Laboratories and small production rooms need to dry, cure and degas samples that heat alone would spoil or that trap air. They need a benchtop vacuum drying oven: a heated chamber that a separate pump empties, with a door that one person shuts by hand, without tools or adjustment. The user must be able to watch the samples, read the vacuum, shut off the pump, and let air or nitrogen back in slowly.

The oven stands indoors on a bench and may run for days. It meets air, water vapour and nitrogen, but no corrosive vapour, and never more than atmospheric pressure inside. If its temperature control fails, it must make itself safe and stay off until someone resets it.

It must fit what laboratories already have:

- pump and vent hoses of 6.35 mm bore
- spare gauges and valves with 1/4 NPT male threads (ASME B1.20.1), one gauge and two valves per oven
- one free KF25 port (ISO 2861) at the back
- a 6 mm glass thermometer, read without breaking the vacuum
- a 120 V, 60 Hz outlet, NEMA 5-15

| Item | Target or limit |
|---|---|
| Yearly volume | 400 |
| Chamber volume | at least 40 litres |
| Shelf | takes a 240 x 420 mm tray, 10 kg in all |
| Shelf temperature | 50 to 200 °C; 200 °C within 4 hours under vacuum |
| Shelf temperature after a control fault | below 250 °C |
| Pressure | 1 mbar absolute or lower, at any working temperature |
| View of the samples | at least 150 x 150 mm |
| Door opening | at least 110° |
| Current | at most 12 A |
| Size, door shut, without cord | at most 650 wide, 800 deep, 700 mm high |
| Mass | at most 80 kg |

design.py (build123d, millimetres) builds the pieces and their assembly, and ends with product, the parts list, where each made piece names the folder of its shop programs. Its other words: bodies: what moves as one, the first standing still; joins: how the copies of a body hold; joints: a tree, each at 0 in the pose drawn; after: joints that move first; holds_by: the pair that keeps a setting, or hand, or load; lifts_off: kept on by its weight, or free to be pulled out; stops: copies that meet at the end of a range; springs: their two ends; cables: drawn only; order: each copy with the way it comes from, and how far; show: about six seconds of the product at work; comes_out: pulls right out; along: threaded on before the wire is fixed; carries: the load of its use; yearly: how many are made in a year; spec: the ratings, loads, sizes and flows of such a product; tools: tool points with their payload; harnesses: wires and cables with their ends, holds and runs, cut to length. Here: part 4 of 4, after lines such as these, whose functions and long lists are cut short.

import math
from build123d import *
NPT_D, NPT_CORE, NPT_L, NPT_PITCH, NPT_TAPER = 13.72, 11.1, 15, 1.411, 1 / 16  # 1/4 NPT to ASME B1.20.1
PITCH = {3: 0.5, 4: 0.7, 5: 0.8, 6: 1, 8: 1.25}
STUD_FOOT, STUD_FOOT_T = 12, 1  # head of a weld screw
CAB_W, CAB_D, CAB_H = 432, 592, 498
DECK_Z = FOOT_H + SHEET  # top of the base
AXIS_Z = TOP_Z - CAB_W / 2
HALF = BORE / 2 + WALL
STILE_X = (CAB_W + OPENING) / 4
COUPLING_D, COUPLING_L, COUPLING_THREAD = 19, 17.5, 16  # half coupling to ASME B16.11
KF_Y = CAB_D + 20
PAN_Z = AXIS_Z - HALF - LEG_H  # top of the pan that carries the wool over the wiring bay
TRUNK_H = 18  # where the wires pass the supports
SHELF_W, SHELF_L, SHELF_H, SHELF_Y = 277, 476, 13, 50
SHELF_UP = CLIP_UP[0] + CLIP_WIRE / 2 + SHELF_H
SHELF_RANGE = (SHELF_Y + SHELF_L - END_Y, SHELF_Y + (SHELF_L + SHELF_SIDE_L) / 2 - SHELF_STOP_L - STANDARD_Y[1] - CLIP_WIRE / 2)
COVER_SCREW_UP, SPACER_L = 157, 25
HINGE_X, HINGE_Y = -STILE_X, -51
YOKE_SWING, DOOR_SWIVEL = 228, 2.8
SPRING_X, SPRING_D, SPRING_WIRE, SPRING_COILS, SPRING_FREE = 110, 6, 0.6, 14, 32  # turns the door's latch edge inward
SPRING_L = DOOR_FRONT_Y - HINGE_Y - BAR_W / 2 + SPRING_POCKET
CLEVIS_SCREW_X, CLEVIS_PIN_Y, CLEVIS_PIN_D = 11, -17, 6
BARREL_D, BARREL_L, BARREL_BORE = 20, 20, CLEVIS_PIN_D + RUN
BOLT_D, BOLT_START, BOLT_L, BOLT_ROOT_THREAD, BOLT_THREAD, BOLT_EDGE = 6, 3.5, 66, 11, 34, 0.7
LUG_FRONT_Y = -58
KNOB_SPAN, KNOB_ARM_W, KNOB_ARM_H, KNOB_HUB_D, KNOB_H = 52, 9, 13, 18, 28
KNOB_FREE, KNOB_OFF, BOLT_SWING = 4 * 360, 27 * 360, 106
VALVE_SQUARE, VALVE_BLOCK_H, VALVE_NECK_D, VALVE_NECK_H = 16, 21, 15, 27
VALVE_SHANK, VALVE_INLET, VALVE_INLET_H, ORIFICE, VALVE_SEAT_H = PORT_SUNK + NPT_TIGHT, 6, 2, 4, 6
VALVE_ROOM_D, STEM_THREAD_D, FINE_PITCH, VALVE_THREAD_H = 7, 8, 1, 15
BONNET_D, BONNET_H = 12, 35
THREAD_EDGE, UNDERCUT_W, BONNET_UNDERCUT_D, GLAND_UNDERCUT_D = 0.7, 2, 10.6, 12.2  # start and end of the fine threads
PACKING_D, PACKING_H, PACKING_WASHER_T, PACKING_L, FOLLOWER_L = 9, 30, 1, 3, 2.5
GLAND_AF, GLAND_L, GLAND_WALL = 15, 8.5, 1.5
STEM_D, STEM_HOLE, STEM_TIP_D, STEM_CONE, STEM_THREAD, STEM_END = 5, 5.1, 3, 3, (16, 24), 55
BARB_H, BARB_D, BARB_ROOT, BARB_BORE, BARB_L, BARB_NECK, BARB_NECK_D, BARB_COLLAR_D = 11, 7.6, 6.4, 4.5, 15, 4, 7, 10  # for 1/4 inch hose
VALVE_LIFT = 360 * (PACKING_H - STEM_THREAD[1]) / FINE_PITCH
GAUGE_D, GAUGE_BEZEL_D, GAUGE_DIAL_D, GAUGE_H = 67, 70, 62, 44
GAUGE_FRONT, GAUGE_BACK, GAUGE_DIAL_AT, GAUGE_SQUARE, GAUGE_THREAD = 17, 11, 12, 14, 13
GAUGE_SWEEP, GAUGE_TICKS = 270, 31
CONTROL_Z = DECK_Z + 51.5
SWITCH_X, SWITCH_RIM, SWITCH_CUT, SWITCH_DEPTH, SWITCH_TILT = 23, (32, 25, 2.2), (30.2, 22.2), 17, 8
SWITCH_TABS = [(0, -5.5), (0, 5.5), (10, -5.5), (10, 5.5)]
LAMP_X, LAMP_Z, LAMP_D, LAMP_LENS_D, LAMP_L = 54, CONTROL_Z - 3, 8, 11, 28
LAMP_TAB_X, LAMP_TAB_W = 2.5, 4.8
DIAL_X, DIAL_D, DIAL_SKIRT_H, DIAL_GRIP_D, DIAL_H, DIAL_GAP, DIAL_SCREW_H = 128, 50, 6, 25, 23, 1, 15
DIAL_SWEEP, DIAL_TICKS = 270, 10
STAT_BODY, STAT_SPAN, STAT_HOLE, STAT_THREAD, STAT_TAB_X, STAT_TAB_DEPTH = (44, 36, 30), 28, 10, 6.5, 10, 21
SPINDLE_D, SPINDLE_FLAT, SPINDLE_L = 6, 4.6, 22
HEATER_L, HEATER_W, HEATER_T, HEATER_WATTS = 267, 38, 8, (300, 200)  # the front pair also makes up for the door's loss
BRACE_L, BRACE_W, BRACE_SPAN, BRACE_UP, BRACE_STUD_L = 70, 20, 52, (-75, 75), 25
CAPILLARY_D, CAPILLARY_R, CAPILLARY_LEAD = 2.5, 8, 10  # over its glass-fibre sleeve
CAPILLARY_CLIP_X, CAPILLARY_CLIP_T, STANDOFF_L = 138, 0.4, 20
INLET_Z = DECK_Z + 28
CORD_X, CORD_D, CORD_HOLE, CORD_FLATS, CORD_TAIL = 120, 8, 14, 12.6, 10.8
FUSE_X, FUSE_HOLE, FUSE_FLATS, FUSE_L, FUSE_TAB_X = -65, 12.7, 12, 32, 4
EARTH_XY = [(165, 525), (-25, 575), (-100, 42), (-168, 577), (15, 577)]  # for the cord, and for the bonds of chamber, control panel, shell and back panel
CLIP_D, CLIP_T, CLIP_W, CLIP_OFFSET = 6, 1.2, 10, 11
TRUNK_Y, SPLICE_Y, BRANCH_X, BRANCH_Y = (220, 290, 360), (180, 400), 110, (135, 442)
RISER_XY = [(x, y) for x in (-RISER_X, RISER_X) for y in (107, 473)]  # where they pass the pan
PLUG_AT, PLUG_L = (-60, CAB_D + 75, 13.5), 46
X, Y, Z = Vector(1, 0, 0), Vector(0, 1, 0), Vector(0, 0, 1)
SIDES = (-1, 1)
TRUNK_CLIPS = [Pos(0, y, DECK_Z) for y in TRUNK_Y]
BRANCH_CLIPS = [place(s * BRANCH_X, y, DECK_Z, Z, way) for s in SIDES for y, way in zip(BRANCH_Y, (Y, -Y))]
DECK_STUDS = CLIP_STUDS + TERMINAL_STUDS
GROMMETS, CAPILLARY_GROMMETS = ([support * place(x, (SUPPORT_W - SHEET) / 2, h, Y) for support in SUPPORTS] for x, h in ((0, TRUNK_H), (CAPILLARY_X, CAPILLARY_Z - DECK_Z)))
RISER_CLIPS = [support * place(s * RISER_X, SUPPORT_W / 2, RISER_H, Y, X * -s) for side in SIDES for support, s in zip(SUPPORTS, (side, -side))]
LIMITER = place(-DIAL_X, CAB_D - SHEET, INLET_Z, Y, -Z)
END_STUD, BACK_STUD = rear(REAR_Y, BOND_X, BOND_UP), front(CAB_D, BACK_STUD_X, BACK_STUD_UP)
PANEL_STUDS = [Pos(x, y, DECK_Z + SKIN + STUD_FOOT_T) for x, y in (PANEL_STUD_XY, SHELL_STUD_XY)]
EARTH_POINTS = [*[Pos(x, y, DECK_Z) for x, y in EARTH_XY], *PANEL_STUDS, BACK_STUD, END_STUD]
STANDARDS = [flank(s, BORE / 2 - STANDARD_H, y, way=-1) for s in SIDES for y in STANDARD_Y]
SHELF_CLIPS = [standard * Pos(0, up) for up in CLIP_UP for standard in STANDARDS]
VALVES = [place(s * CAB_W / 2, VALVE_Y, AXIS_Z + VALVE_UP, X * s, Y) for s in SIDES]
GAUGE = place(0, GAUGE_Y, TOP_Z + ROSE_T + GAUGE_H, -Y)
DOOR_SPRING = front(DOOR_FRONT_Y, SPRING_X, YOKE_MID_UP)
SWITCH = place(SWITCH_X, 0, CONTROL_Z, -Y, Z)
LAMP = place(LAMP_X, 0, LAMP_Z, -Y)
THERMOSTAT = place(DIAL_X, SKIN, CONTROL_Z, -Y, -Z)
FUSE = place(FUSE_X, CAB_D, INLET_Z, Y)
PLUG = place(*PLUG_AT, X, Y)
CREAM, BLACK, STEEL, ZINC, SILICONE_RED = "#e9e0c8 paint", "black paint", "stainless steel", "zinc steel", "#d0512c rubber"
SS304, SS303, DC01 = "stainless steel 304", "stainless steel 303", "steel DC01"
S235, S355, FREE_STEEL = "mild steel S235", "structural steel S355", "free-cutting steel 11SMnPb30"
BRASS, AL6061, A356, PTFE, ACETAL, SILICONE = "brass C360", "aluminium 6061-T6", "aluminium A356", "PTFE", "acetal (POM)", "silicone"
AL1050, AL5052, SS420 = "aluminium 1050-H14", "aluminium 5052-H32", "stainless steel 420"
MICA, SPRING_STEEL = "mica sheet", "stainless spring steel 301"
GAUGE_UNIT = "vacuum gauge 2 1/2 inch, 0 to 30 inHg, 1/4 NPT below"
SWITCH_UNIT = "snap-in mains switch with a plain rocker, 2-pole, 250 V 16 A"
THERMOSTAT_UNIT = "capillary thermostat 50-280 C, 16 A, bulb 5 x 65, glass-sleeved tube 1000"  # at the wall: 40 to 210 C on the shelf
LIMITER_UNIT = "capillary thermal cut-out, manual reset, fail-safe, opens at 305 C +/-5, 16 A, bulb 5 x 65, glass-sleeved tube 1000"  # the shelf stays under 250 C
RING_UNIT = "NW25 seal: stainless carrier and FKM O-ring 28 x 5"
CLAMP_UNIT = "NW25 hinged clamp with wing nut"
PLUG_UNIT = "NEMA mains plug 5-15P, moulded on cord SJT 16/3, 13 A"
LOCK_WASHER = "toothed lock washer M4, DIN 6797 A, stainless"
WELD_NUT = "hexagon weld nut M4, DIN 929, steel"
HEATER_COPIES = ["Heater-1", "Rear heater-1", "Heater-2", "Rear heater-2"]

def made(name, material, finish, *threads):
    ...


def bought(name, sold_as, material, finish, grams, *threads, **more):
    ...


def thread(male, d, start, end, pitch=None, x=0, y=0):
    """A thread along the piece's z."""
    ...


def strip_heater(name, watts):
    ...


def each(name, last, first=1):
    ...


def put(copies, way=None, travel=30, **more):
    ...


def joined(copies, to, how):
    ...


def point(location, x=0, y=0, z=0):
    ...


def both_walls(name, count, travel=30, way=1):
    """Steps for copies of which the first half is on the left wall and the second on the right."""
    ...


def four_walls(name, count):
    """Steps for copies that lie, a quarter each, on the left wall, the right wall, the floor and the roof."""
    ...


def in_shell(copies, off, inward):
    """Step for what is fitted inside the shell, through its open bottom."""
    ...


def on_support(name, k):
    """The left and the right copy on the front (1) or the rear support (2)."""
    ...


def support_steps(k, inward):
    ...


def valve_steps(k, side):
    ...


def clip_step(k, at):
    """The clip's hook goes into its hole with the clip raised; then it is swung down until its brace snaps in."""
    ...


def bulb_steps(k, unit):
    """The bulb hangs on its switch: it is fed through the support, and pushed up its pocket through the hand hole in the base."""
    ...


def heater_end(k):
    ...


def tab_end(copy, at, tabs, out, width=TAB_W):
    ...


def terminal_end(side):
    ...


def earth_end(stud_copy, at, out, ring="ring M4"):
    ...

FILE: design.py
def bond(name, after, base, panel, length, wire="AWG16 PTFE"):
    """Earth wire from a stud of its own in the base to a panel's stud."""
    return {"name": name, "after": after, "ends": {"earth": base, "panel": panel}, "runs": [["earth", length, "panel"]], "wires": [["PE", "earth.1", "panel.1", f"{wire} green-yellow"]]}


def earth_steps(points, *path):
    return [put([f"{name}-{k}" for k in points], path=path) for name in ("Toothed washer", "Earth nut")]


def fanned(net, source, pole, colour):
    """One pole from its source to the two crimped splices, and from these a wire of its own to the lamp and to each heater."""
    splices = [f"front splice.{pole}", f"rear splice.{pole}"]
    return [[net, source, splices[0], f"{MAINS_WIRE} {colour}", LOAD_A], [net, *splices, f"{MAINS_WIRE} {colour}", 2 * HEATER_A[1]],
            [net, splices[0], f"lamp.{pole}", f"AWG16 PTFE {colour}", 0.002],
            *[[net, splices[k % 2], f"heater {k + 1}.{pole}", f"{HOT_WIRE} {colour}", HEATER_A[k % 2]] for k in range(4)]]


UNLATCHED = {"clamp knob": KNOB_FREE, "swing bolt": 90}
OPEN = {**UNLATCHED, "yoke": 125}
HEATER_A = [watts / 120 for watts in HEATER_WATTS]
LOAD_A = 2 * sum(HEATER_A)
MAINS_WIRE, HOT_WIRE = "AWG14 PTFE", "AWG16 mica-glass 600 V"  # in the cool bay, and for 450 C in the jacket
HOT_RING = "ring M4 nickel"  # on the heaters and on the chamber's earth stud
STAT_TABS = [(s * STAT_TAB_X, -STAT_BODY[1] / 2 - 1, -STAT_TAB_DEPTH) for s in SIDES]

product = {
    "name": "Benchtop vacuum drying oven",
    "yearly": 400,
    "pieces": {
        **made("Shell", DC01, CREAM), **made("Shell side", DC01, CREAM),
        **made("Control panel", DC01, CREAM), **made("Base", DC01, CREAM), **made("Back panel", AL5052, CREAM),
        **made("Support", "galvanised steel DX51D", ZINC), **made("Overlay", "PC", "#26247a plastic"), **made("Trim disc", SS304, STEEL),
        **made("Insulation pan", AL5052, "aluminium"), **made("Base cover", AL5052, "aluminium"), **made("Bulb pocket", SS304, STEEL),
        **made("Chamber left half", SS304, STEEL), **made("Chamber right half", SS304, STEEL), **made("Chamber end", SS304, STEEL),
        **made("Rib", SS304, STEEL), **made("Hinge collar", SS304, STEEL), **made("Clamp collar", SS304, STEEL),
        **made("Hinge post", SS304, STEEL), **made("Clamp anchor", SS304, STEEL), **made("Leg", SS304, STEEL),
        **made("Port stub", SS304, STEEL),
        **made("Post pad", MICA, "#b9b4a6 ceramic"), **made("Anchor pad", MICA, "#b9b4a6 ceramic"),
        **made("Rear port", SS304, STEEL), **made("Well tube", SS304, STEEL), **made("Well plug", SS304, STEEL), **made("Well cap", PTFE, "white plastic"),
        **made("Heat spreader", AL1050, "aluminium"), **made("Mirrored spreader", AL1050, "aluminium"), **made("Heater brace", SS304, STEEL),
        **made("Shelf standard", SS304, STEEL), **made("Shelf clip", SPRING_STEEL, STEEL), **made("Shelf", AL5052, "aluminium"),

        **made("Valve body", BRASS, "brass", thread(True, NPT_D, -VALVE_SHANK, NPT_L - VALVE_SHANK, NPT_PITCH),
               thread(True, BONNET_D, BONNET_H, VALVE_NECK_H + UNDERCUT_W, FINE_PITCH), thread(False, STEM_THREAD_D, PACKING_H, VALVE_THREAD_H, FINE_PITCH)),
        **made("Valve stem", SS303, STEEL, thread(True, STEM_THREAD_D, *STEM_THREAD, FINE_PITCH)),
        **made("Packing washer", BRASS, "brass"), **made("Valve packing", PTFE, "white plastic"), **made("Gland follower", BRASS, "brass"),
        **made("Gland nut", BRASS, "brass", thread(False, BONNET_D, GLAND_WALL - GLAND_L, -UNDERCUT_W, FINE_PITCH)),
        **made("Valve wheel", AL6061, "#c4262a paint"), **made("Hose barb", BRASS, "brass"),
        **made("Door frame", A356, "#1b1d26 paint"),
        **made("Door cover", DC01, CREAM), **made("Glass retainer", AL5052, CREAM),
        **made("Door gasket", SILICONE, SILICONE_RED), **made("Window gasket", SILICONE, SILICONE_RED), **made("Glass cushion", SILICONE, "white rubber"),
        **made("Hinge bracket", S355, BLACK), **made("Yoke", S355, BLACK), **made("Yoke lug", S235, BLACK), **made("Pivot saddle", S235, BLACK), **made("Pivot block", S355, BLACK),
        **made("Hinge pin", SS303, STEEL), **made("Thrust washer", ACETAL, "black plastic"), **made("Clevis", S355, BLACK), **made("Bracket doubler", S355, BLACK),
        **made("Pivot pin", SS420, STEEL), **made("Clevis pin", SS420, STEEL),
        **made("Swing barrel", FREE_STEEL, ZINC, {"male": False, "d": BOLT_D, "pitch": PITCH[BOLT_D], "from": [0, -BARREL_D / 2, 0], "to": [0, -CLEVIS_PIN_D / 2, 0]}),
        **made("Swing bolt", SS303, STEEL, thread(True, BOLT_D, 0, BOLT_ROOT_THREAD), thread(True, BOLT_D, BOLT_L, BOLT_L - BOLT_THREAD)),
        **bought("Window glass", "tempered glass pane 220 x 220 x 12, ground edges", "glass", "clear", 1450),
        **{f"{wall} insulation": {"bought": f"glass wool slab cut to {size}, 48 kg/m3, for 540 C", "material": "glass wool", "finish": "#e6d98c felt", "grams": grams}
           for wall, size, grams in (("Left", "500 x 420 x 60", 600), ("Right", "420 x 500 x 60", 600), ("Top", "500 x 320 x 60", 450),
                                     ("Bottom", "500 x 320 x 50", 380), ("Rear", "400 x 400 x 50", 380))},
        **bought("Heat break", "woven glass-fibre oven tape 15 x 5, adhesive back, cut to 320", "glass-fibre fabric", "#d8d8d2 felt", 16),
        **bought("Lip spacer", "steatite distance tube 6.4 x 10, 5 long", "steatite ceramic", "white ceramic", 0.6),
        **bought("Pivot circlip", "shaft circlip DIN 471 8 x 0.8, groove 7.6 x 0.9", "spring steel", "blackened steel", 0.24, flexible=True),
        **bought("Pivot shim", "shim ring 8 x 14 x 0.5, steel, DIN 988", "spring steel", "steel", 0.4),
        **bought("Clevis circlip", "shaft circlip DIN 471 6 x 0.7, groove 5.7 x 0.8", "spring steel", "blackened steel", 0.14, flexible=True),
        **bought("Clamp knob", "four-arm knob 52, phenolic, M6 brass bush right through", "bakelite", "black plastic", 30, thread(False, BOLT_D, 0, KNOB_H)),
        **bought("Dial knob", "skirted dial knob 50, phenolic, for a 6 mm spindle", "bakelite", "black plastic", 21,
                 {"male": False, "d": 4, "pitch": PITCH[4], "from": [0, -DIAL_GRIP_D / 2, DIAL_SCREW_H], "to": [0, -SPINDLE_D / 2, DIAL_SCREW_H]}),
        **bought("Gauge stem", GAUGE_UNIT, "brass", "brass", 48, {"male": True, "d": NPT_D, "pitch": NPT_PITCH, "from": [0, -GAUGE_H, 0], "to": [0, -GAUGE_H - GAUGE_THREAD, 0]}),
        **bought("Gauge case", GAUGE_UNIT, S235, BLACK, 85), **bought("Gauge dial", GAUGE_UNIT, "aluminium", "white paint", 8),
        **bought("Gauge lens", GAUGE_UNIT, "PC", "clear", 4), **bought("Gauge pointer", GAUGE_UNIT, "aluminium", BLACK, 0.2),
        **bought("Port coupling", "half coupling 1/4 NPT, class 3000, ASME B16.11, stainless 304", SS304, STEEL, 23, thread(False, NPT_D, 0, -COUPLING_THREAD, NPT_PITCH)),
        **bought("Centring ring", RING_UNIT, SS304, STEEL, 7.6), **bought("Centring seal", RING_UNIT, "rubber FKM", "black rubber", 3.8),
        **bought("Blank flange", "NW25 blanking disc, stainless", SS304, STEEL, 35),
        **bought("Lower clamp jaw", CLAMP_UNIT, "aluminium", "aluminium", 28), **bought("Upper clamp jaw", CLAMP_UNIT, "aluminium", "aluminium", 38),
        **strip_heater("Heater", HEATER_WATTS[0]), **strip_heater("Rear heater", HEATER_WATTS[1]),
        **bought("Brace spring", "disc spring DIN 2093 A, 10 x 5.2 x 0.5, 325 N, Inconel 718", "Inconel 718", STEEL, 0.2, flexible=True),
        **bought("Door spring", f"compression spring, stainless, wire {SPRING_WIRE}, outside {SPRING_D}, free length {SPRING_FREE}, {SPRING_COILS} coils, 0.6 N/mm", SPRING_STEEL, STEEL, 0.5),
        **bought("Heater bush", "steatite terminal bush 4.5 x 12, 6 high", "steatite ceramic", "white ceramic", 1.5),
        **bought("Limiter", LIMITER_UNIT, "steatite ceramic", "white ceramic", 65, *[thread(False, 4, 0, -STAT_THREAD, x=s * STAT_SPAN / 2) for s in SIDES]),
        **bought("Limiter bulb", LIMITER_UNIT, "copper", "copper", 7), **bought("Limiter capillary", LIMITER_UNIT, "copper", "#d8d8d2 felt", 5, flexible=True),
        **bought("Bulb clip", "one-sided spring clip for 6 mm tube, 10 x 0.6, stainless", SPRING_STEEL, STEEL, 1.2, flexible=True),
        **bought("Capillary clip", f"stainless P-clip {CAPILLARY_D} mm, band {CLIP_W} x {CAPILLARY_CLIP_T}, M4", SS304, STEEL, 1.2, flexible=True),
        **bought("Thermostat", THERMOSTAT_UNIT, "steatite ceramic", "white ceramic", 65, *[thread(False, 4, 0, -STAT_THREAD, x=s * STAT_SPAN / 2) for s in SIDES]),
        **bought("Thermostat spindle", THERMOSTAT_UNIT, ZINC, ZINC, 6), **bought("Thermostat bulb", THERMOSTAT_UNIT, "copper", "copper", 7),
        **bought("Thermostat capillary", THERMOSTAT_UNIT, "copper", "#d8d8d2 felt", 5, flexible=True),
        **bought("Switch housing", SWITCH_UNIT, "pa66", "black plastic", 11.6), **bought("Switch rocker", SWITCH_UNIT, "pa66", "black plastic", 3.9),
        **bought("Heat lamp", "neon indicator lamp 8 mm, snap-in, 120 V 0.2 W, amber, with 4.8 tabs", "PC", "#e08a2e plastic", 3),
        **bought("Fuse holder", "panel fuse holder 5 x 20, snap-in, with ceramic fuse F 10 A 250 V", "PBT-GF30 V0", "black plastic", 9),
        **bought("Terminal block", "porcelain terminal block, 2 poles, 4 mm2, 250 V 20 A", "steatite ceramic", "white ceramic", 28),
        **bought("Cord bushing", "strain relief bushing, hole 14 x 12.6, round cord 8", "pa6", "black plastic", 2.1),
        **bought("Plug body", PLUG_UNIT, "pvc", "black plastic", 20), **bought("Plug contacts", PLUG_UNIT, "brass", "brass", 7),
        **bought("Grommet", "rubber grommet, hole 16, bore 11, for 1.5 sheet", "silicone", "black rubber", 1.3),
        **bought("Pan grommet", "rubber grommet, hole 16, bore 11, for 1.2 sheet", "silicone", "black rubber", 1.3),
        **bought("Capillary grommet", "slit rubber grommet, hole 8, bore 2.5, for 1.5 sheet", "silicone", "black rubber", 0.6),
        **{f"{run} clip": {"bought": f"nylon P-clip {CLIP_D} mm, {CLIP_W} wide, M4, black", "material": "pa6", "finish": "black plastic", "grams": 0.6}
           for run in ("Trunk", "Branch")},
        **bought("Riser clip", f"stainless P-clip {CLIP_D} mm with a silicone liner, {CLIP_W} wide, M4", SS304, STEEL, 4),
        **bought("Foot", "screw-on rubber bumper, 30 across, 15 high, for M5", "rubber", "black rubber", 10.7),
        **bought("Brace stud", "weld screw M5 x 25, head 12 x 1, stainless A2", SS304, STEEL, 4.5, thread(True, 5, 2, BRACE_STUD_L)),
        **bought("Standard stud", "weld screw M4 x 16, head 12 x 1, stainless A2", SS304, STEEL, 2.3, thread(True, 4, 2, 16)),
        **bought("End stud", "weld stud M4 x 8, stainless A2", SS304, STEEL, 0.8, thread(True, 4, 0.5, 8)),
        **bought("Bulb stud", "flanged weld stud M4 x 12, ISO 13918 PT, stainless A2", SS304, STEEL, 1.3, thread(True, 4, STUD_FOOT_T, 12)),
        **bought("Panel stud", "weld screw M4 x 10, head 12 x 1, steel", S235, "steel", 1.7, thread(True, 4, 2, 10)),
        **bought("Sole nut", WELD_NUT, S235, "steel", 1.6, thread(False, 4, 3.5, -0.6)), **bought("Back nut", WELD_NUT, S235, "steel", 1.6, thread(False, 4, 3.5, -0.6)),
        **bought("Lip screw", "truss head screw M4 x 12, cross recess, stainless A2", SS304, STEEL, 1.9, thread(True, 4, 0, -12)),
        **bought("Cover spacer", "hexagon standoff M4 x 25, male and female", ZINC, ZINC, 8, thread(True, 4, 0, -8), thread(False, 4, SPACER_L, SPACER_L - 10)),
        **bought("Standard spacer", "stainless distance tube 4.5 x 8, 10 long", SS304, STEEL, 2.7),
        **bought("Toothed washer", LOCK_WASHER, SS304, STEEL, 0.1), **bought("Terminal washer", LOCK_WASHER, SS304, STEEL, 0.1),
        **bought("Bracket washer", "plain washer 8.4 x 20 x 1.6", ZINC, ZINC, 3.2),
        **bought("Knob washer", "large washer M6, ISO 7093, stainless", SS304, STEEL, 2.8), **bought("Leg washer", "thick washer 6.4 x 17 x 3, DIN 7349, stainless", SS304, STEEL, 4.6),
        **{name: {"bought": size} for name, size in {
            "Foot nut": "CLINCH M5", "Foot screw": "ISO7045 M5x12", "Base screw": "TAPPING 4.2x9.5", "Apron screw": "TAPPING 4.2x9.5", "Deck stud": "STUD M4x12",
            "Deck nut": "ISO4032 M4", "Earth stud": "STUD M4x12", "Back stud": "STUD M4x12", "Spring stud": "STUD M3x6",
            "Thermostat screw": "ISO7045 M4x6", "Limiter screw": "ISO7045 M4x6", "Saddle screw": "ISO7045 M4x8", "Hatch screw": "TAPPING 4.2x9.5",
            "Pan standoff": "STANDOFF M4x20", "Capillary screw": "ISO7045 M4x8",
            "Dial screw": "ISO4026 M4x8", "Wheel screw": "ISO4026 M3x4", "Riser stud": "STUD M4x12", "Riser nut": "ISO4032 M4", "Sole screw": "ISO7045 M4x8", "Back screw": "ISO7045 M4x8"}.items()},
        "Saddle nut": {"bought": "ISO4035 M4", "finish": "blackened steel"},
        **{name: {"bought": size, "finish": STEEL} for name, size in {
            "Bracket bolt": "ISO4017 M8x40", "Clevis screw": "ISO7045 M5x25", "Leg bolt": "ISO4017 M6x16", "Brace nut": "ISO4032 M5", "Post nut": "ISO4032 M4", "Terminal nut": "ISO4032 M4",
            "Standard nut": "ISO4032 M4", "Bulb nut": "ISO4032 M4", "Retainer screw": "ISO10642 M4x12", "Block screw": "ISO4762 M5x25", "Cover screw": "ISO7045 M4x8",
            "Jam nut": "ISO4035 M6", "Earth nut": "ISO4032 M4"}.items()},
    },
    "bodies": {
        "cabinet": [],
        "yoke": ["Yoke-1", "Yoke lug-1", *each("Hinge pin", 2), *each("Thrust washer", 2), *each("Pivot saddle", 2), *each("Saddle screw", 2), *each("Saddle nut", 2), "Door spring-1",
                 *each("Pivot pin", 2), *each("Pivot circlip", 2), "Pivot shim-1"],
        "door": ["Door frame-1", "Door gasket-1", "Window gasket-1", "Window glass-1", "Glass cushion-1", "Glass retainer-1", "Door cover-1", *each("Retainer screw", 8),
                 *each("Pivot block", 2), *each("Block screw", 4), *each("Cover spacer", 2), *each("Cover screw", 2), "Spring stud-1"],
        "bolt": ["Swing barrel-1", "Swing bolt-1", "Jam nut-1"],
        "knob": ["Clamp knob-1", "Knob washer-1"],  # the washer lies loose on the bolt
        "shelf": ["Shelf-1"],
        "vacuum stem": ["Valve stem-1", "Valve wheel-1", "Wheel screw-1"],
        "vent stem": ["Valve stem-2", "Valve wheel-2", "Wheel screw-2"],
        "dial": ["Thermostat spindle-1", "Dial knob-1", "Dial screw-1"],
        "rocker": ["Switch rocker-1"],
        "pointer": ["Gauge pointer-1"],
    },
    "joins": [
        # TIG, the vacuum seams from inside; studs tacked at their heads
        *joined(["Chamber right half-1", "Port stub-1", *each("Leg", 4), *each("Brace stud", 8), *each("Brace stud", 24, 17), *each("Bulb stud", 2), *each("Standard stud", 4)],
                "Chamber left half-1", "weld"),
        *joined([*each("Port stub", 3, 2), "Well tube-1", *each("Brace stud", 16, 9), *each("Brace stud", 32, 25), *each("Bulb stud", 4, 3), *each("Standard stud", 8, 5)],
                "Chamber right half-1", "weld"),
        *[[hoop, wall, "weld"] for hoop in ("Chamber end-1", "Hinge collar-1", "Clamp collar-1", *each("Rib", 4)) for wall in ("Chamber left half-1", "Chamber right half-1")],
        ["Rib-3", "Rib-1", "weld"], ["Rib-4", "Rib-2", "weld"], ["Clamp collar-1", "Hinge collar-1", "weld"],
        *joined(["Rear port-1", "End stud-1"], "Chamber end-1", "weld"),
        *joined(each("Hinge post", 2), "Hinge collar-1", "weld"), ["Clamp anchor-1", "Clamp collar-1", "weld"],
        ["Shell side-1", "Shell-1", "weld"], ["Well plug-1", "Well tube-1", "weld"], ["Yoke lug-1", "Yoke-1", "weld"], ["Bracket doubler-1", "Hinge bracket-1", "weld"],
        *[[f"Hose barb-{k}", f"Valve body-{k}", "solder"] for k in (1, 2)],  # silver braze by torch
        *joined([*each("Foot nut", 4), *each("Deck stud", len(DECK_STUDS)), *each("Earth stud", len(EARTH_XY))], "Base-1", "press"),  # all clinch nuts and studs go in before the powder coat
        *joined(["Panel stud-1", *each("Sole nut", 3)], "Control panel-1", "weld"), *joined([*each("Sole nut", 11, 8), *each("Back nut", 6, 4)], "Shell side-1", "weld"),
        *joined(["Panel stud-2", *each("Sole nut", 7, 4), *each("Back nut", 3), "Back nut-7"], "Shell-1", "weld"),
        ["Back stud-1", "Back panel-1", "press"], ["Spring stud-1", "Door cover-1", "press"],
        *[join for k in (1, 2) for join in joined(on_support("Riser stud", k), f"Support-{k}", "press")],
        *[[f"Port coupling-{k}", f"Port stub-{k}", "weld"] for k in (1, 2, 3)],
        *joined(each("Hinge pin", 2), "Yoke-1", "press"), *joined(each("Pan standoff", 2), "Insulation pan-1", "press"),
        ["Door gasket-1", "Door frame-1", "press"], ["Well cap-1", "Shell-1", "rests"],
        *joined(["Switch housing-1", "Heat lamp-1"], "Control panel-1", "snap"), *joined(["Fuse holder-1", "Cord bushing-1"], "Base-1", "snap"),
        *[[clip, f"Shelf standard-{k % len(STANDARDS) + 1}", "snap"] for k, clip in enumerate(each("Shelf clip", len(SHELF_CLIPS)))],
        ["Overlay-1", "Control panel-1", "glue"], ["Rear insulation-1", "Back panel-1", "glue"], ["Left insulation-1", "Shell-1", "glue"], ["Right insulation-1", "Shell side-1", "glue"],
        *[[f"Heat break-{k}", lip, "glue"] for k, lip in enumerate(["Shell-1", "Shell-1", "Control panel-1", "Shell side-1"], 1)],
        *joined([*each("Post pad", 2), "Trim disc-1", "Trim disc-3"], "Shell-1", "glue"), *joined(["Anchor pad-1", "Trim disc-2"], "Shell side-1", "glue"),  # with silicone
        *joined(["Rear port-1", "Blank flange-1"], "Upper clamp jaw-1", "clamp"),
        *joined(each("Bulb clip", 2), "Bulb pocket-1", "clamp"), *joined(each("Bulb clip", 4, 3), "Bulb pocket-2", "clamp"),
        ["Thermostat capillary-1", "Capillary grommet-1", "press"], ["Limiter capillary-1", "Capillary grommet-2", "press"],
        ["Capillary clip-1", "Limiter capillary-1", "clamp"], ["Capillary clip-2", "Thermostat capillary-1", "clamp"],
    ],
    "joints": [
        {"name": "swing bolt", "type": "hinge", "on": "cabinet", "moves": "bolt", "at": [STILE_X, CLEVIS_PIN_Y, AXIS_Z], "axis": Z, "range": [0, BOLT_SWING], "after": {"clamp knob": KNOB_FREE}},
        {"name": "clamp knob", "type": "screw", "on": "bolt", "moves": "knob", "at": [STILE_X, LUG_FRONT_Y, AXIS_Z], "axis": -Y, "pitch": PITCH[BOLT_D], "range": [0, KNOB_OFF], "comes_out": True},
        {"name": "yoke", "type": "hinge", "on": "cabinet", "moves": "yoke", "at": [HINGE_X, HINGE_Y, AXIS_Z], "axis": -Z, "range": [0, YOKE_SWING], "after": UNLATCHED},
        {"name": "door swivel", "type": "hinge", "on": "yoke", "moves": "door", "at": [0, HINGE_Y, AXIS_Z], "axis": Z, "range": [-DOOR_SWIVEL, DOOR_SWIVEL], "after": OPEN},
        {"name": "shelf", "type": "slide", "on": "cabinet", "moves": "shelf", "at": [0, SHELF_Y, AXIS_Z + SHELF_UP], "axis": -Y,
         "range": SHELF_RANGE, "after": OPEN, "lifts_off": True},  # to come right out it is lifted over its stops and carried
        *[{"name": f"{name} valve", "type": "screw", "on": "cabinet", "moves": f"{name} stem", "at": at.position, "axis": X * s, "pitch": FINE_PITCH, "range": [0, VALVE_LIFT]}
          for name, at, s in zip(("vacuum", "vent"), VALVES, SIDES)],
        {"name": "temperature dial", "type": "hinge", "on": "cabinet", "moves": "dial", "at": THERMOSTAT.position, "axis": Y, "range": [0, DIAL_SWEEP], "holds_by": ["Thermostat-1", "Thermostat spindle-1"]},
        {"name": "power switch", "type": "hinge", "on": "cabinet", "moves": "rocker", "at": point(SWITCH, z=SWITCH_RIM[2] / 2), "axis": -X, "range": [0, 2 * SWITCH_TILT],
         "holds_by": ["Switch housing-1", "Switch rocker-1"]},
        {"name": "gauge pointer", "type": "hinge", "on": "cabinet", "moves": "pointer", "at": point(GAUGE, z=GAUGE_DIAL_AT), "axis": -Y, "range": [0, GAUGE_SWEEP], "holds_by": "load"},
    ],
    "stops": [
        {"joint": "clamp knob", "at": 0, "between": ["Knob washer-1", "Yoke lug-1"]},
        {"joint": "swing bolt", "at": 0, "between": ["Swing bolt-1", "Yoke lug-1"]},
        {"joint": "swing bolt", "at": BOLT_SWING, "between": ["Jam nut-1", "Clevis screw-2"]},
        {"joint": "yoke", "at": 0, "between": ["Door gasket-1", "Chamber left half-1"]},
        {"joint": "yoke", "at": YOKE_SWING, "between": ["Yoke-1", "Hinge bracket-1"]},
        *[{"joint": "door swivel", "at": s * DOOR_SWIVEL, "between": ["Door cover-1", "Yoke-1"]} for s in SIDES],
        *[{"joint": "shelf", "at": at, "between": ["Shelf-1", stop]} for at, stop in zip(SHELF_RANGE, ("Chamber end-1", "Shelf clip-2"))],
        *[{"joint": f"{name} valve", "at": at, "between": [f"Valve stem-{k}", f"{stop}-{k}"]}
          for k, name in ((1, "vacuum"), (2, "vent")) for at, stop in ((0, "Valve body"), (VALVE_LIFT, "Packing washer"))],
    ],
    "springs": [{"copy": "Door spring-1", "from": ["door", DOOR_SPRING.position], "to": ["yoke", point(DOOR_SPRING, z=SPRING_L)]}],
    "tools": [{"on": "Shelf-1", "at": [0, SHELF_Y + SHELF_L / 2, AXIS_Z + SHELF_UP], "payload_kg": 10}],
    "carries": [{"on": ["Shelf-1"], "newtons": 100}],
    # Supply: 120 V, 60 Hz, 8.3 A from a NEMA 5-15 outlet, by the cord to the terminal block and the earth stud.
    # Live: terminal block, fuse, limiter, switch, thermostat, heaters. Neutral: terminal block, switch, heaters.
    # The four heaters (2.5 A in front, 1.7 A behind) and the heat lamp lie in parallel from splices in the cool bay, one wire to a terminal.
    # Earth: chamber, control panel, shell and back panel are each bonded to the base; hinge and clamp are bolted to the chamber.
    "harnesses": [
        {"name": "Mains cord", "after": "Plug contacts-1",  # 1.8 m as sold
         "ends": {"plug": {"on": "Plug body-1", "by": "mould", "at": point(PLUG, z=PLUG_L), "out": X},
                  "jacket": {"by": "strip", "at": [CORD_X, CAB_D - 22, INLET_Z], "along": -Y},
                  "block": terminal_end(1),
                  "earth": earth_end("Earth stud-1", EARTH_POINTS[0], -X)},
         "holds": {"bushing": {"by": "Cord bushing-1", "at": [CORD_X, CAB_D - 2, INLET_Z], "along": Y}},
         "runs": [["plug", 205, [CORD_X - 50, CAB_D + 75, CORD_D], [CORD_X - 5, CAB_D + 50, INLET_Z - 12], "bushing", 20, "jacket", 70, "block"], ["jacket", 105, "earth"]],  # if the cord slips, the earth core is the last to go taut
         "cables": [{"kind": "3x1.5 cable SJT 16/3, black", "d": CORD_D, "from": "plug", "to": "jacket",
                     "cores": [["L", "1", "1", "black", LOAD_A], ["N", "2", "2", "white", LOAD_A], ["PE", "3", "3", "green-yellow", 0]]}],
         "wires": [["L", "jacket.1", "block.1", "AWG16 black", LOAD_A], ["N", "jacket.2", "block.2", "AWG16 white", LOAD_A], ["PE", "jacket.3", "earth.1", "AWG16 green-yellow"]]},
        {"name": "Heating", "after": "Capillary screw-2",
         "ends": {"block": terminal_end(-1),
                  "fuse": tab_end("Fuse holder-1", FUSE, [(s * FUSE_TAB_X, 0, -FUSE_L - 1) for s in SIDES], -Y),
                  "switch": tab_end("Switch housing-1", SWITCH, [(x, y, -SWITCH_DEPTH - 1) for x, y in SWITCH_TABS], Y),
                  "thermostat": tab_end("Thermostat-1", THERMOSTAT, STAT_TABS, -X), "limiter": tab_end("Limiter-1", LIMITER, STAT_TABS, X),
                  "lamp": tab_end("Heat lamp-1", LAMP, [(s * LAMP_TAB_X, 0, -LAMP_L - 1) for s in SIDES], Y, LAMP_TAB_W),
                  **{f"{end} splice": {"by": "splice", "at": [0, y, DECK_Z + 8], "along": Y} for end, y in zip(("front", "rear"), SPLICE_Y)},
                  **{f"heater {k}": heater_end(k) for k in (1, 2, 3, 4)}},
         "holds": {**{f"trunk {k}": {"by": f"Trunk clip-{k}", "at": point(at, z=CLIP_T + CLIP_D / 2), "along": Y} for k, at in enumerate(TRUNK_CLIPS, 1)},
                   **{f"branch {k}": {"by": f"Branch clip-{k}", "at": point(at, z=CLIP_T + CLIP_D / 2), "along": X} for k, at in enumerate(BRANCH_CLIPS, 1)},
                   **{f"riser {k}": {"by": f"Riser clip-{k}", "at": point(at, z=CLIP_T + CLIP_D / 2), "along": Z} for k, at in enumerate(RISER_CLIPS, 1)},
                   "controls": {"at": [-5, 58, DECK_Z + TRUNK_H + 16], "along": X}, "inlet": {"at": [-5, 520, DECK_Z + TRUNK_H + 4], "along": Y},
                   "front fork": {"at": [0, BRANCH_Y[0], DECK_Z + 10], "along": Y}, "rear fork": {"at": [0, BRANCH_Y[1], DECK_Z + 10], "along": Y}},
         "runs": [{"via": ["controls", 175, [-45, 55, DECK_Z + TRUNK_H + 10], [-45, 72, DECK_Z + TRUNK_H - 4], [-12, 74, DECK_Z + TRUNK_H], GROMMETS[0].position, "front fork", 46, "front splice", 41, "trunk 1", 71, "trunk 2", 71, "trunk 3", 41, "rear splice", 43, "rear fork",
                           85, GROMMETS[1].position, "inlet"], "cover": "ties"},
                  ["controls", 50, "switch"], ["controls", 75, "lamp"], ["controls", 125, [70, 52, CONTROL_Z - 14], "thermostat"],
                  ["inlet", 60, "block"], ["inlet", 80, "fuse"], ["inlet", 125, "limiter"],
                  *[[fork, 115, f"branch {k}"] for k, fork in enumerate(2 * ["front fork", "rear fork"], 1)],
                  *[[f"branch {k}", 100, f"riser {k}", 115, [x, y, PAN_Z], f"heater {k}"] for k, (x, y) in enumerate(RISER_XY, 1)]],
         "wires": [*[[net, a, b, f"{MAINS_WIRE} black", LOAD_A] for net, a, b in (
                       ("L", "block.1", "fuse.1"), ("L fused", "fuse.2", "limiter.1"), ("L limited", "limiter.2", "switch.1"), ("L switched", "switch.3", "thermostat.1"))],
                   ["N", "block.2", "switch.2", f"{MAINS_WIRE} white", LOAD_A], *fanned("Heat", "thermostat.2", 1, "red"), *fanned("N switched", "switch.4", 2, "white")]},
        bond("Chamber bond", "Capillary screw-2", earth_end("Earth stud-2", EARTH_POINTS[1], -X), earth_end("End stud-1", END_STUD, -Z, HOT_RING), 150, HOT_WIRE),
        bond("Panel bond", "Capillary screw-2", earth_end("Earth stud-3", EARTH_POINTS[2], -X), earth_end("Panel stud-1", PANEL_STUDS[0], Y), 130),
        bond("Shell bond", "Panel stud-2", {**earth_end("Earth stud-4", EARTH_POINTS[3], -Y), "after": "@shell"}, earth_end("Panel stud-2", PANEL_STUDS[1], -Y), 95),
        bond("Back bond", "@shell", earth_end("Earth stud-5", EARTH_POINTS[4], X), earth_end("Back stud-1", BACK_STUD, -X), 140),
    ],
    "order": [
        {"group": "chamber", "steps": [
            put("Chamber left half-1"), put("Chamber right half-1", Z), put(each("Rib", 2), Z - X), put(each("Rib", 4, 3), X - Z),
            put("Hinge collar-1", -X - Z), put("Clamp collar-1", X + Z), put("Chamber end-1", Y),
            put([*each("Hinge post", 2), "Clamp anchor-1"], -Y), put(each("Leg", 4), -Z), put("Rear port-1", Y),
            *both_walls("Port stub", 2), put("Port stub-3", Z), *both_walls("Port coupling", 2), put("Port coupling-3", Z),
            {"group": "well", "steps": [put("Well tube-1"), put("Well plug-1", -Z)]}, put("@well", Z, 170),
            *four_walls("Brace stud", 32), *both_walls("Standard stud", 8, way=-1), *both_walls("Bulb stud", 4), put("End stud-1", Y),
            *both_walls("Standard spacer", 8, way=-1), *both_walls("Shelf standard", 4, way=-1), *both_walls("Standard nut", 8, way=-1),
            *both_walls("Heat spreader", 4, 170), *both_walls("Mirrored spreader", 4, 170), *both_walls("Heater", 2), *both_walls("Rear heater", 2),
            *both_walls("Bulb pocket", 2), *both_walls("Bulb clip", 4), *both_walls("Bulb nut", 4),
            *four_walls("Heater brace", 16), *four_walls("Brace spring", 32), *four_walls("Brace nut", 32), *both_walls("Heater bush", 8), *both_walls("Post nut", 8),
            put("Bottom insulation-1", -Z, 60),
            {"group": "pan", "steps": [put("Insulation pan-1"), put(each("Pan standoff", 2), Z), put(each("Pan grommet", 4), Z, 10)]},
            put("@pan", -Z), *support_steps(1, Y), *support_steps(2, -Y), put(each("Leg washer", 4), -Z, 20), put(each("Leg bolt", 4), -Z, 20),
            put(["Grommet-1", "Capillary grommet-1"], Y, 10), put(["Grommet-2", "Capillary grommet-2"], -Y, 10)]},
        {"group": "controls", "steps": [
            put("Control panel-1"), put(["Panel stud-1", *each("Sole nut", 3)], path=[Z * 15, Y * 40]), put("Heat break-3", Y), put(each("Lip spacer", 12, 10), Y), put("Overlay-1", -Y),
            put(["Switch housing-1", "Switch rocker-1"], -Y, 40), put("Heat lamp-1", -Y, 40),
            put(["Thermostat-1", "Thermostat spindle-1"], Y, 60), put(each("Thermostat screw", 2), -Y), put("Dial knob-1", -Y), put("Dial screw-1", -Z, 20)]},
        {"group": "door", "steps": [
            put("Door frame-1"), put("Pivot block-1", -Y), put("Pivot block-2", -Y), put(each("Block screw", 2), -Z), put(each("Block screw", 4, 3), Z),
            put("Window gasket-1", -Y), put("Window glass-1", -Y), put("Glass cushion-1", -Y), put("Glass retainer-1", -Y, 60), put(each("Retainer screw", 8), -Y),
            put(each("Cover spacer", 2), -Y), {"group": "cover", "steps": [put("Door cover-1"), put("Spring stud-1", Y, 50)]},
            put("@cover", -Y, 90), put(each("Cover screw", 2), -Y), put("Door gasket-1", Y), put("Door spring-1", -Y),
            {"group": "yoke", "steps": [put("Yoke-1"), put("Yoke lug-1", X), put(each("Pivot saddle", 2), -Y)]},
            put("@yoke", -Y, 50), put("Pivot shim-1", -Y), put(each("Pivot pin", 2), Z, 40), put(each("Pivot circlip", 2), -Z), put(each("Saddle nut", 2), -Y), put(each("Saddle screw", 2), -Y)]},
        put("Base-1"), put(each("Foot nut", 4), Z), put([*each("Deck stud", len(DECK_STUDS)), *each("Earth stud", len(EARTH_XY))], -Z), put(each("Foot", 4), -Z), put(each("Foot screw", 4), -Z),
        put(["Terminal block-1", *each("Trunk clip", 3), *each("Branch clip", 4)], Z), put(each("Deck nut", len(DECK_STUDS)), Z), put(["Fuse holder-1", "Cord bushing-1"], Y, 50),
        put("Limiter-1", path=[-Y * 12, Z * 80]), put(each("Limiter screw", 2), Y),
        put(["Plug body-1", "Plug contacts-1"], Z), *earth_steps([1], Z * 30),  # the bushing is closed on the cord and snaps in with it
        put("@chamber", Z, 100), put(each("Base screw", 8), -Z), put("@controls", -Y, 50), put(each("Sole screw", 3), -Z),
        *bulb_steps(1, "Limiter"), *bulb_steps(2, "Thermostat"), put(each("Base cover", 2), -Z), put(each("Hatch screw", 8), -Z),
        *both_walls("Terminal washer", 8), *both_walls("Terminal nut", 8),
        *earth_steps([2, 3, 6], Z * 15), *earth_steps([9], Y * 15), put("Top insulation-1", Z, 80),
        {"group": "shell", "steps": [put("Shell-1"), put("Panel stud-2", path=[Z * 15, X * 30, Y * 80]), put("Shell side-1", -Z),
                                     in_shell(each("Sole nut", 7, 4), Z, X), in_shell([*each("Back nut", 3), "Back nut-7"], -Y, X),
                                     in_shell(each("Sole nut", 11, 8), Z, -X), in_shell(each("Back nut", 6, 4), -Y, -X), *earth_steps([7], Z * 15, X * 30, Y * 80),
                                     put([*each("Heat break", 2), "Heat break-4"], Y), put(each("Lip spacer", 9), Y),
                                     in_shell(each("Post pad", 2), Y, X), in_shell("Anchor pad-1", Y, -X),
                                     put("Left insulation-1", path=[X * 30, -Z * CAB_H]), put("Right insulation-1", path=[X * -30, -Z * CAB_H])]},
        put("@shell", Z, 520), put(each("Sole screw", 11, 4), -Z), put(each("Lip screw", 12), -Y, 40), *earth_steps([4, 5], Z * 80, Y * 50),
        {"group": "back", "steps": [put("Back panel-1"), put("Back stud-1", Y), put("Rear insulation-1", -Y), *earth_steps([8], -Y * 60)]},
        put("@back", Y, 80), put([*each("Back screw", 7), *each("Apron screw", 2)], Y),
        put(["Centring ring-1", "Centring seal-1"], Y), put("Blank flange-1", Y), put("Lower clamp jaw-1", -Z), put("Upper clamp jaw-1", Z, 40),
        *valve_steps(1, -1), *valve_steps(2, 1), put(["Trim disc-3", "Well cap-1"], Z),  # the pipe threads are tapered and sealed with PTFE tape
        put(["Gauge stem-1", "Gauge case-1", "Gauge dial-1", "Gauge lens-1", "Gauge pointer-1"], Z),
        *[clip_step(k, at) for k, at in enumerate(SHELF_CLIPS, 1)], put("Shelf-1", path=[Z * 10, -Y * 540]),
        {"group": "bracket", "steps": [put("Hinge bracket-1"), put("Bracket doubler-1", Y)]},
        put("@bracket", -Y), put(each("Bracket washer", 2), -Y), put(each("Bracket bolt", 2), -Y, 50), put("Clevis-1", -Y), put(each("Clevis screw", 2), -Y, 50),
        put("@door", -Y, 100), put(each("Thrust washer", 2), -Y), put("Hinge pin-1", -Z), put("Hinge pin-2", Z),
        {"group": "bolt", "steps": [put("Swing bolt-1"), put("Jam nut-1", Y), put("Swing barrel-1", Y)]}, put("@bolt", path=[X * 1, -Y * 4, X * 40]), put("Clevis pin-1", Z), put("Clevis circlip-1", -Z),
        put("Knob washer-1", -Y, 40), put("Clamp knob-1", -Y, 40),
    ],
    "show": [
        {"move": {"clamp knob": KNOB_FREE}, "seconds": 0.5}, {"move": {"swing bolt": 90}, "seconds": 0.4}, {"move": {"yoke": 10, "door swivel": DOOR_SWIVEL}, "seconds": 0.2},
        {"move": {"yoke": 125}, "seconds": 0.9}, {"move": {"shelf": SHELF_RANGE[1]}, "seconds": 0.4}, {"move": {"shelf": 0}, "seconds": 0.4}, {"move": {"yoke": 10}, "seconds": 0.8},
        {"move": {"yoke": 0, "door swivel": 0}, "seconds": 0.3}, {"move": {"swing bolt": 0}, "seconds": 0.3}, {"move": {"clamp knob": 0}, "seconds": 0.4},
        {"move": {"vacuum valve": VALVE_LIFT, "gauge pointer": 260}, "seconds": 0.8}, {"move": {"vacuum valve": 0, "power switch": 2 * SWITCH_TILT, "temperature dial": 180}, "seconds": 0.6},
        {"light": True, "seconds": 0.5}, {"move": {"power switch": 0, "vent valve": VALVE_LIFT, "gauge pointer": 0}, "seconds": 0.7},
    ],
    "spec": {
        "grams": 60000,
        "volts": 120, "watts": 1000, "range_c": [50, 200], "hot": dict(zip(HEATER_COPIES, 2 * [390, 360])), "mbar": 1, "bake_c": 200,
        "vacuum": ["Chamber left half-1", "Chamber right half-1", "Chamber end-1", "Door frame-1", "Door gasket-1", "Window gasket-1", "Window glass-1", "Rear port-1", "Blank flange-1",
                   "Centring seal-1", "Well tube-1", "Well plug-1", *each("Port stub", 3), *each("Port coupling", 3), *each("Valve body", 2)],
        "wetted": ["Chamber left half-1", "Chamber right half-1", "Chamber end-1", "Door frame-1", "Door gasket-1", "Window gasket-1", "Window glass-1", "Shelf-1",
                   "Rear port-1", "Centring seal-1", "Blank flange-1", "Well tube-1", "Gauge stem-1", *each("Valve body", 2), *each("Valve stem", 2), *each("Valve packing", 2)],
        "meets": ["air", "water vapour", "nitrogen"],  # a rough vacuum without corrosives, which brass valves and silicone gaskets bear
        "mates": [["Rear port-1", "KF25 flange", [0, KF_Y, AXIS_Z], Y], *[[port, "1/4 NPT"] for port in each("Port coupling", 3)]],
        "loads": [{"joint": "clamp knob", "newton_metres": 3}, {"on": "Window glass-1", "newtons": 4400, "way": Y},
                  *[{"in": f"Chamber {wall}-1", "bar": -1} for wall in ("left half", "right half", "end")]],
        "flows": [{"of": "air", "bar": -1, "in": point(at, z=HALF - CAB_W / 2), "out": point(at, VALVE_SQUARE / 2 + BARB_NECK + BARB_L - 2, 0, BARB_H),
                   "open": {f"{name} valve": VALVE_LIFT}, "shut": {f"{name} valve": 0}, "bore": 2} for name, at in zip(("vacuum", "vent"), VALVES)],
    },
}
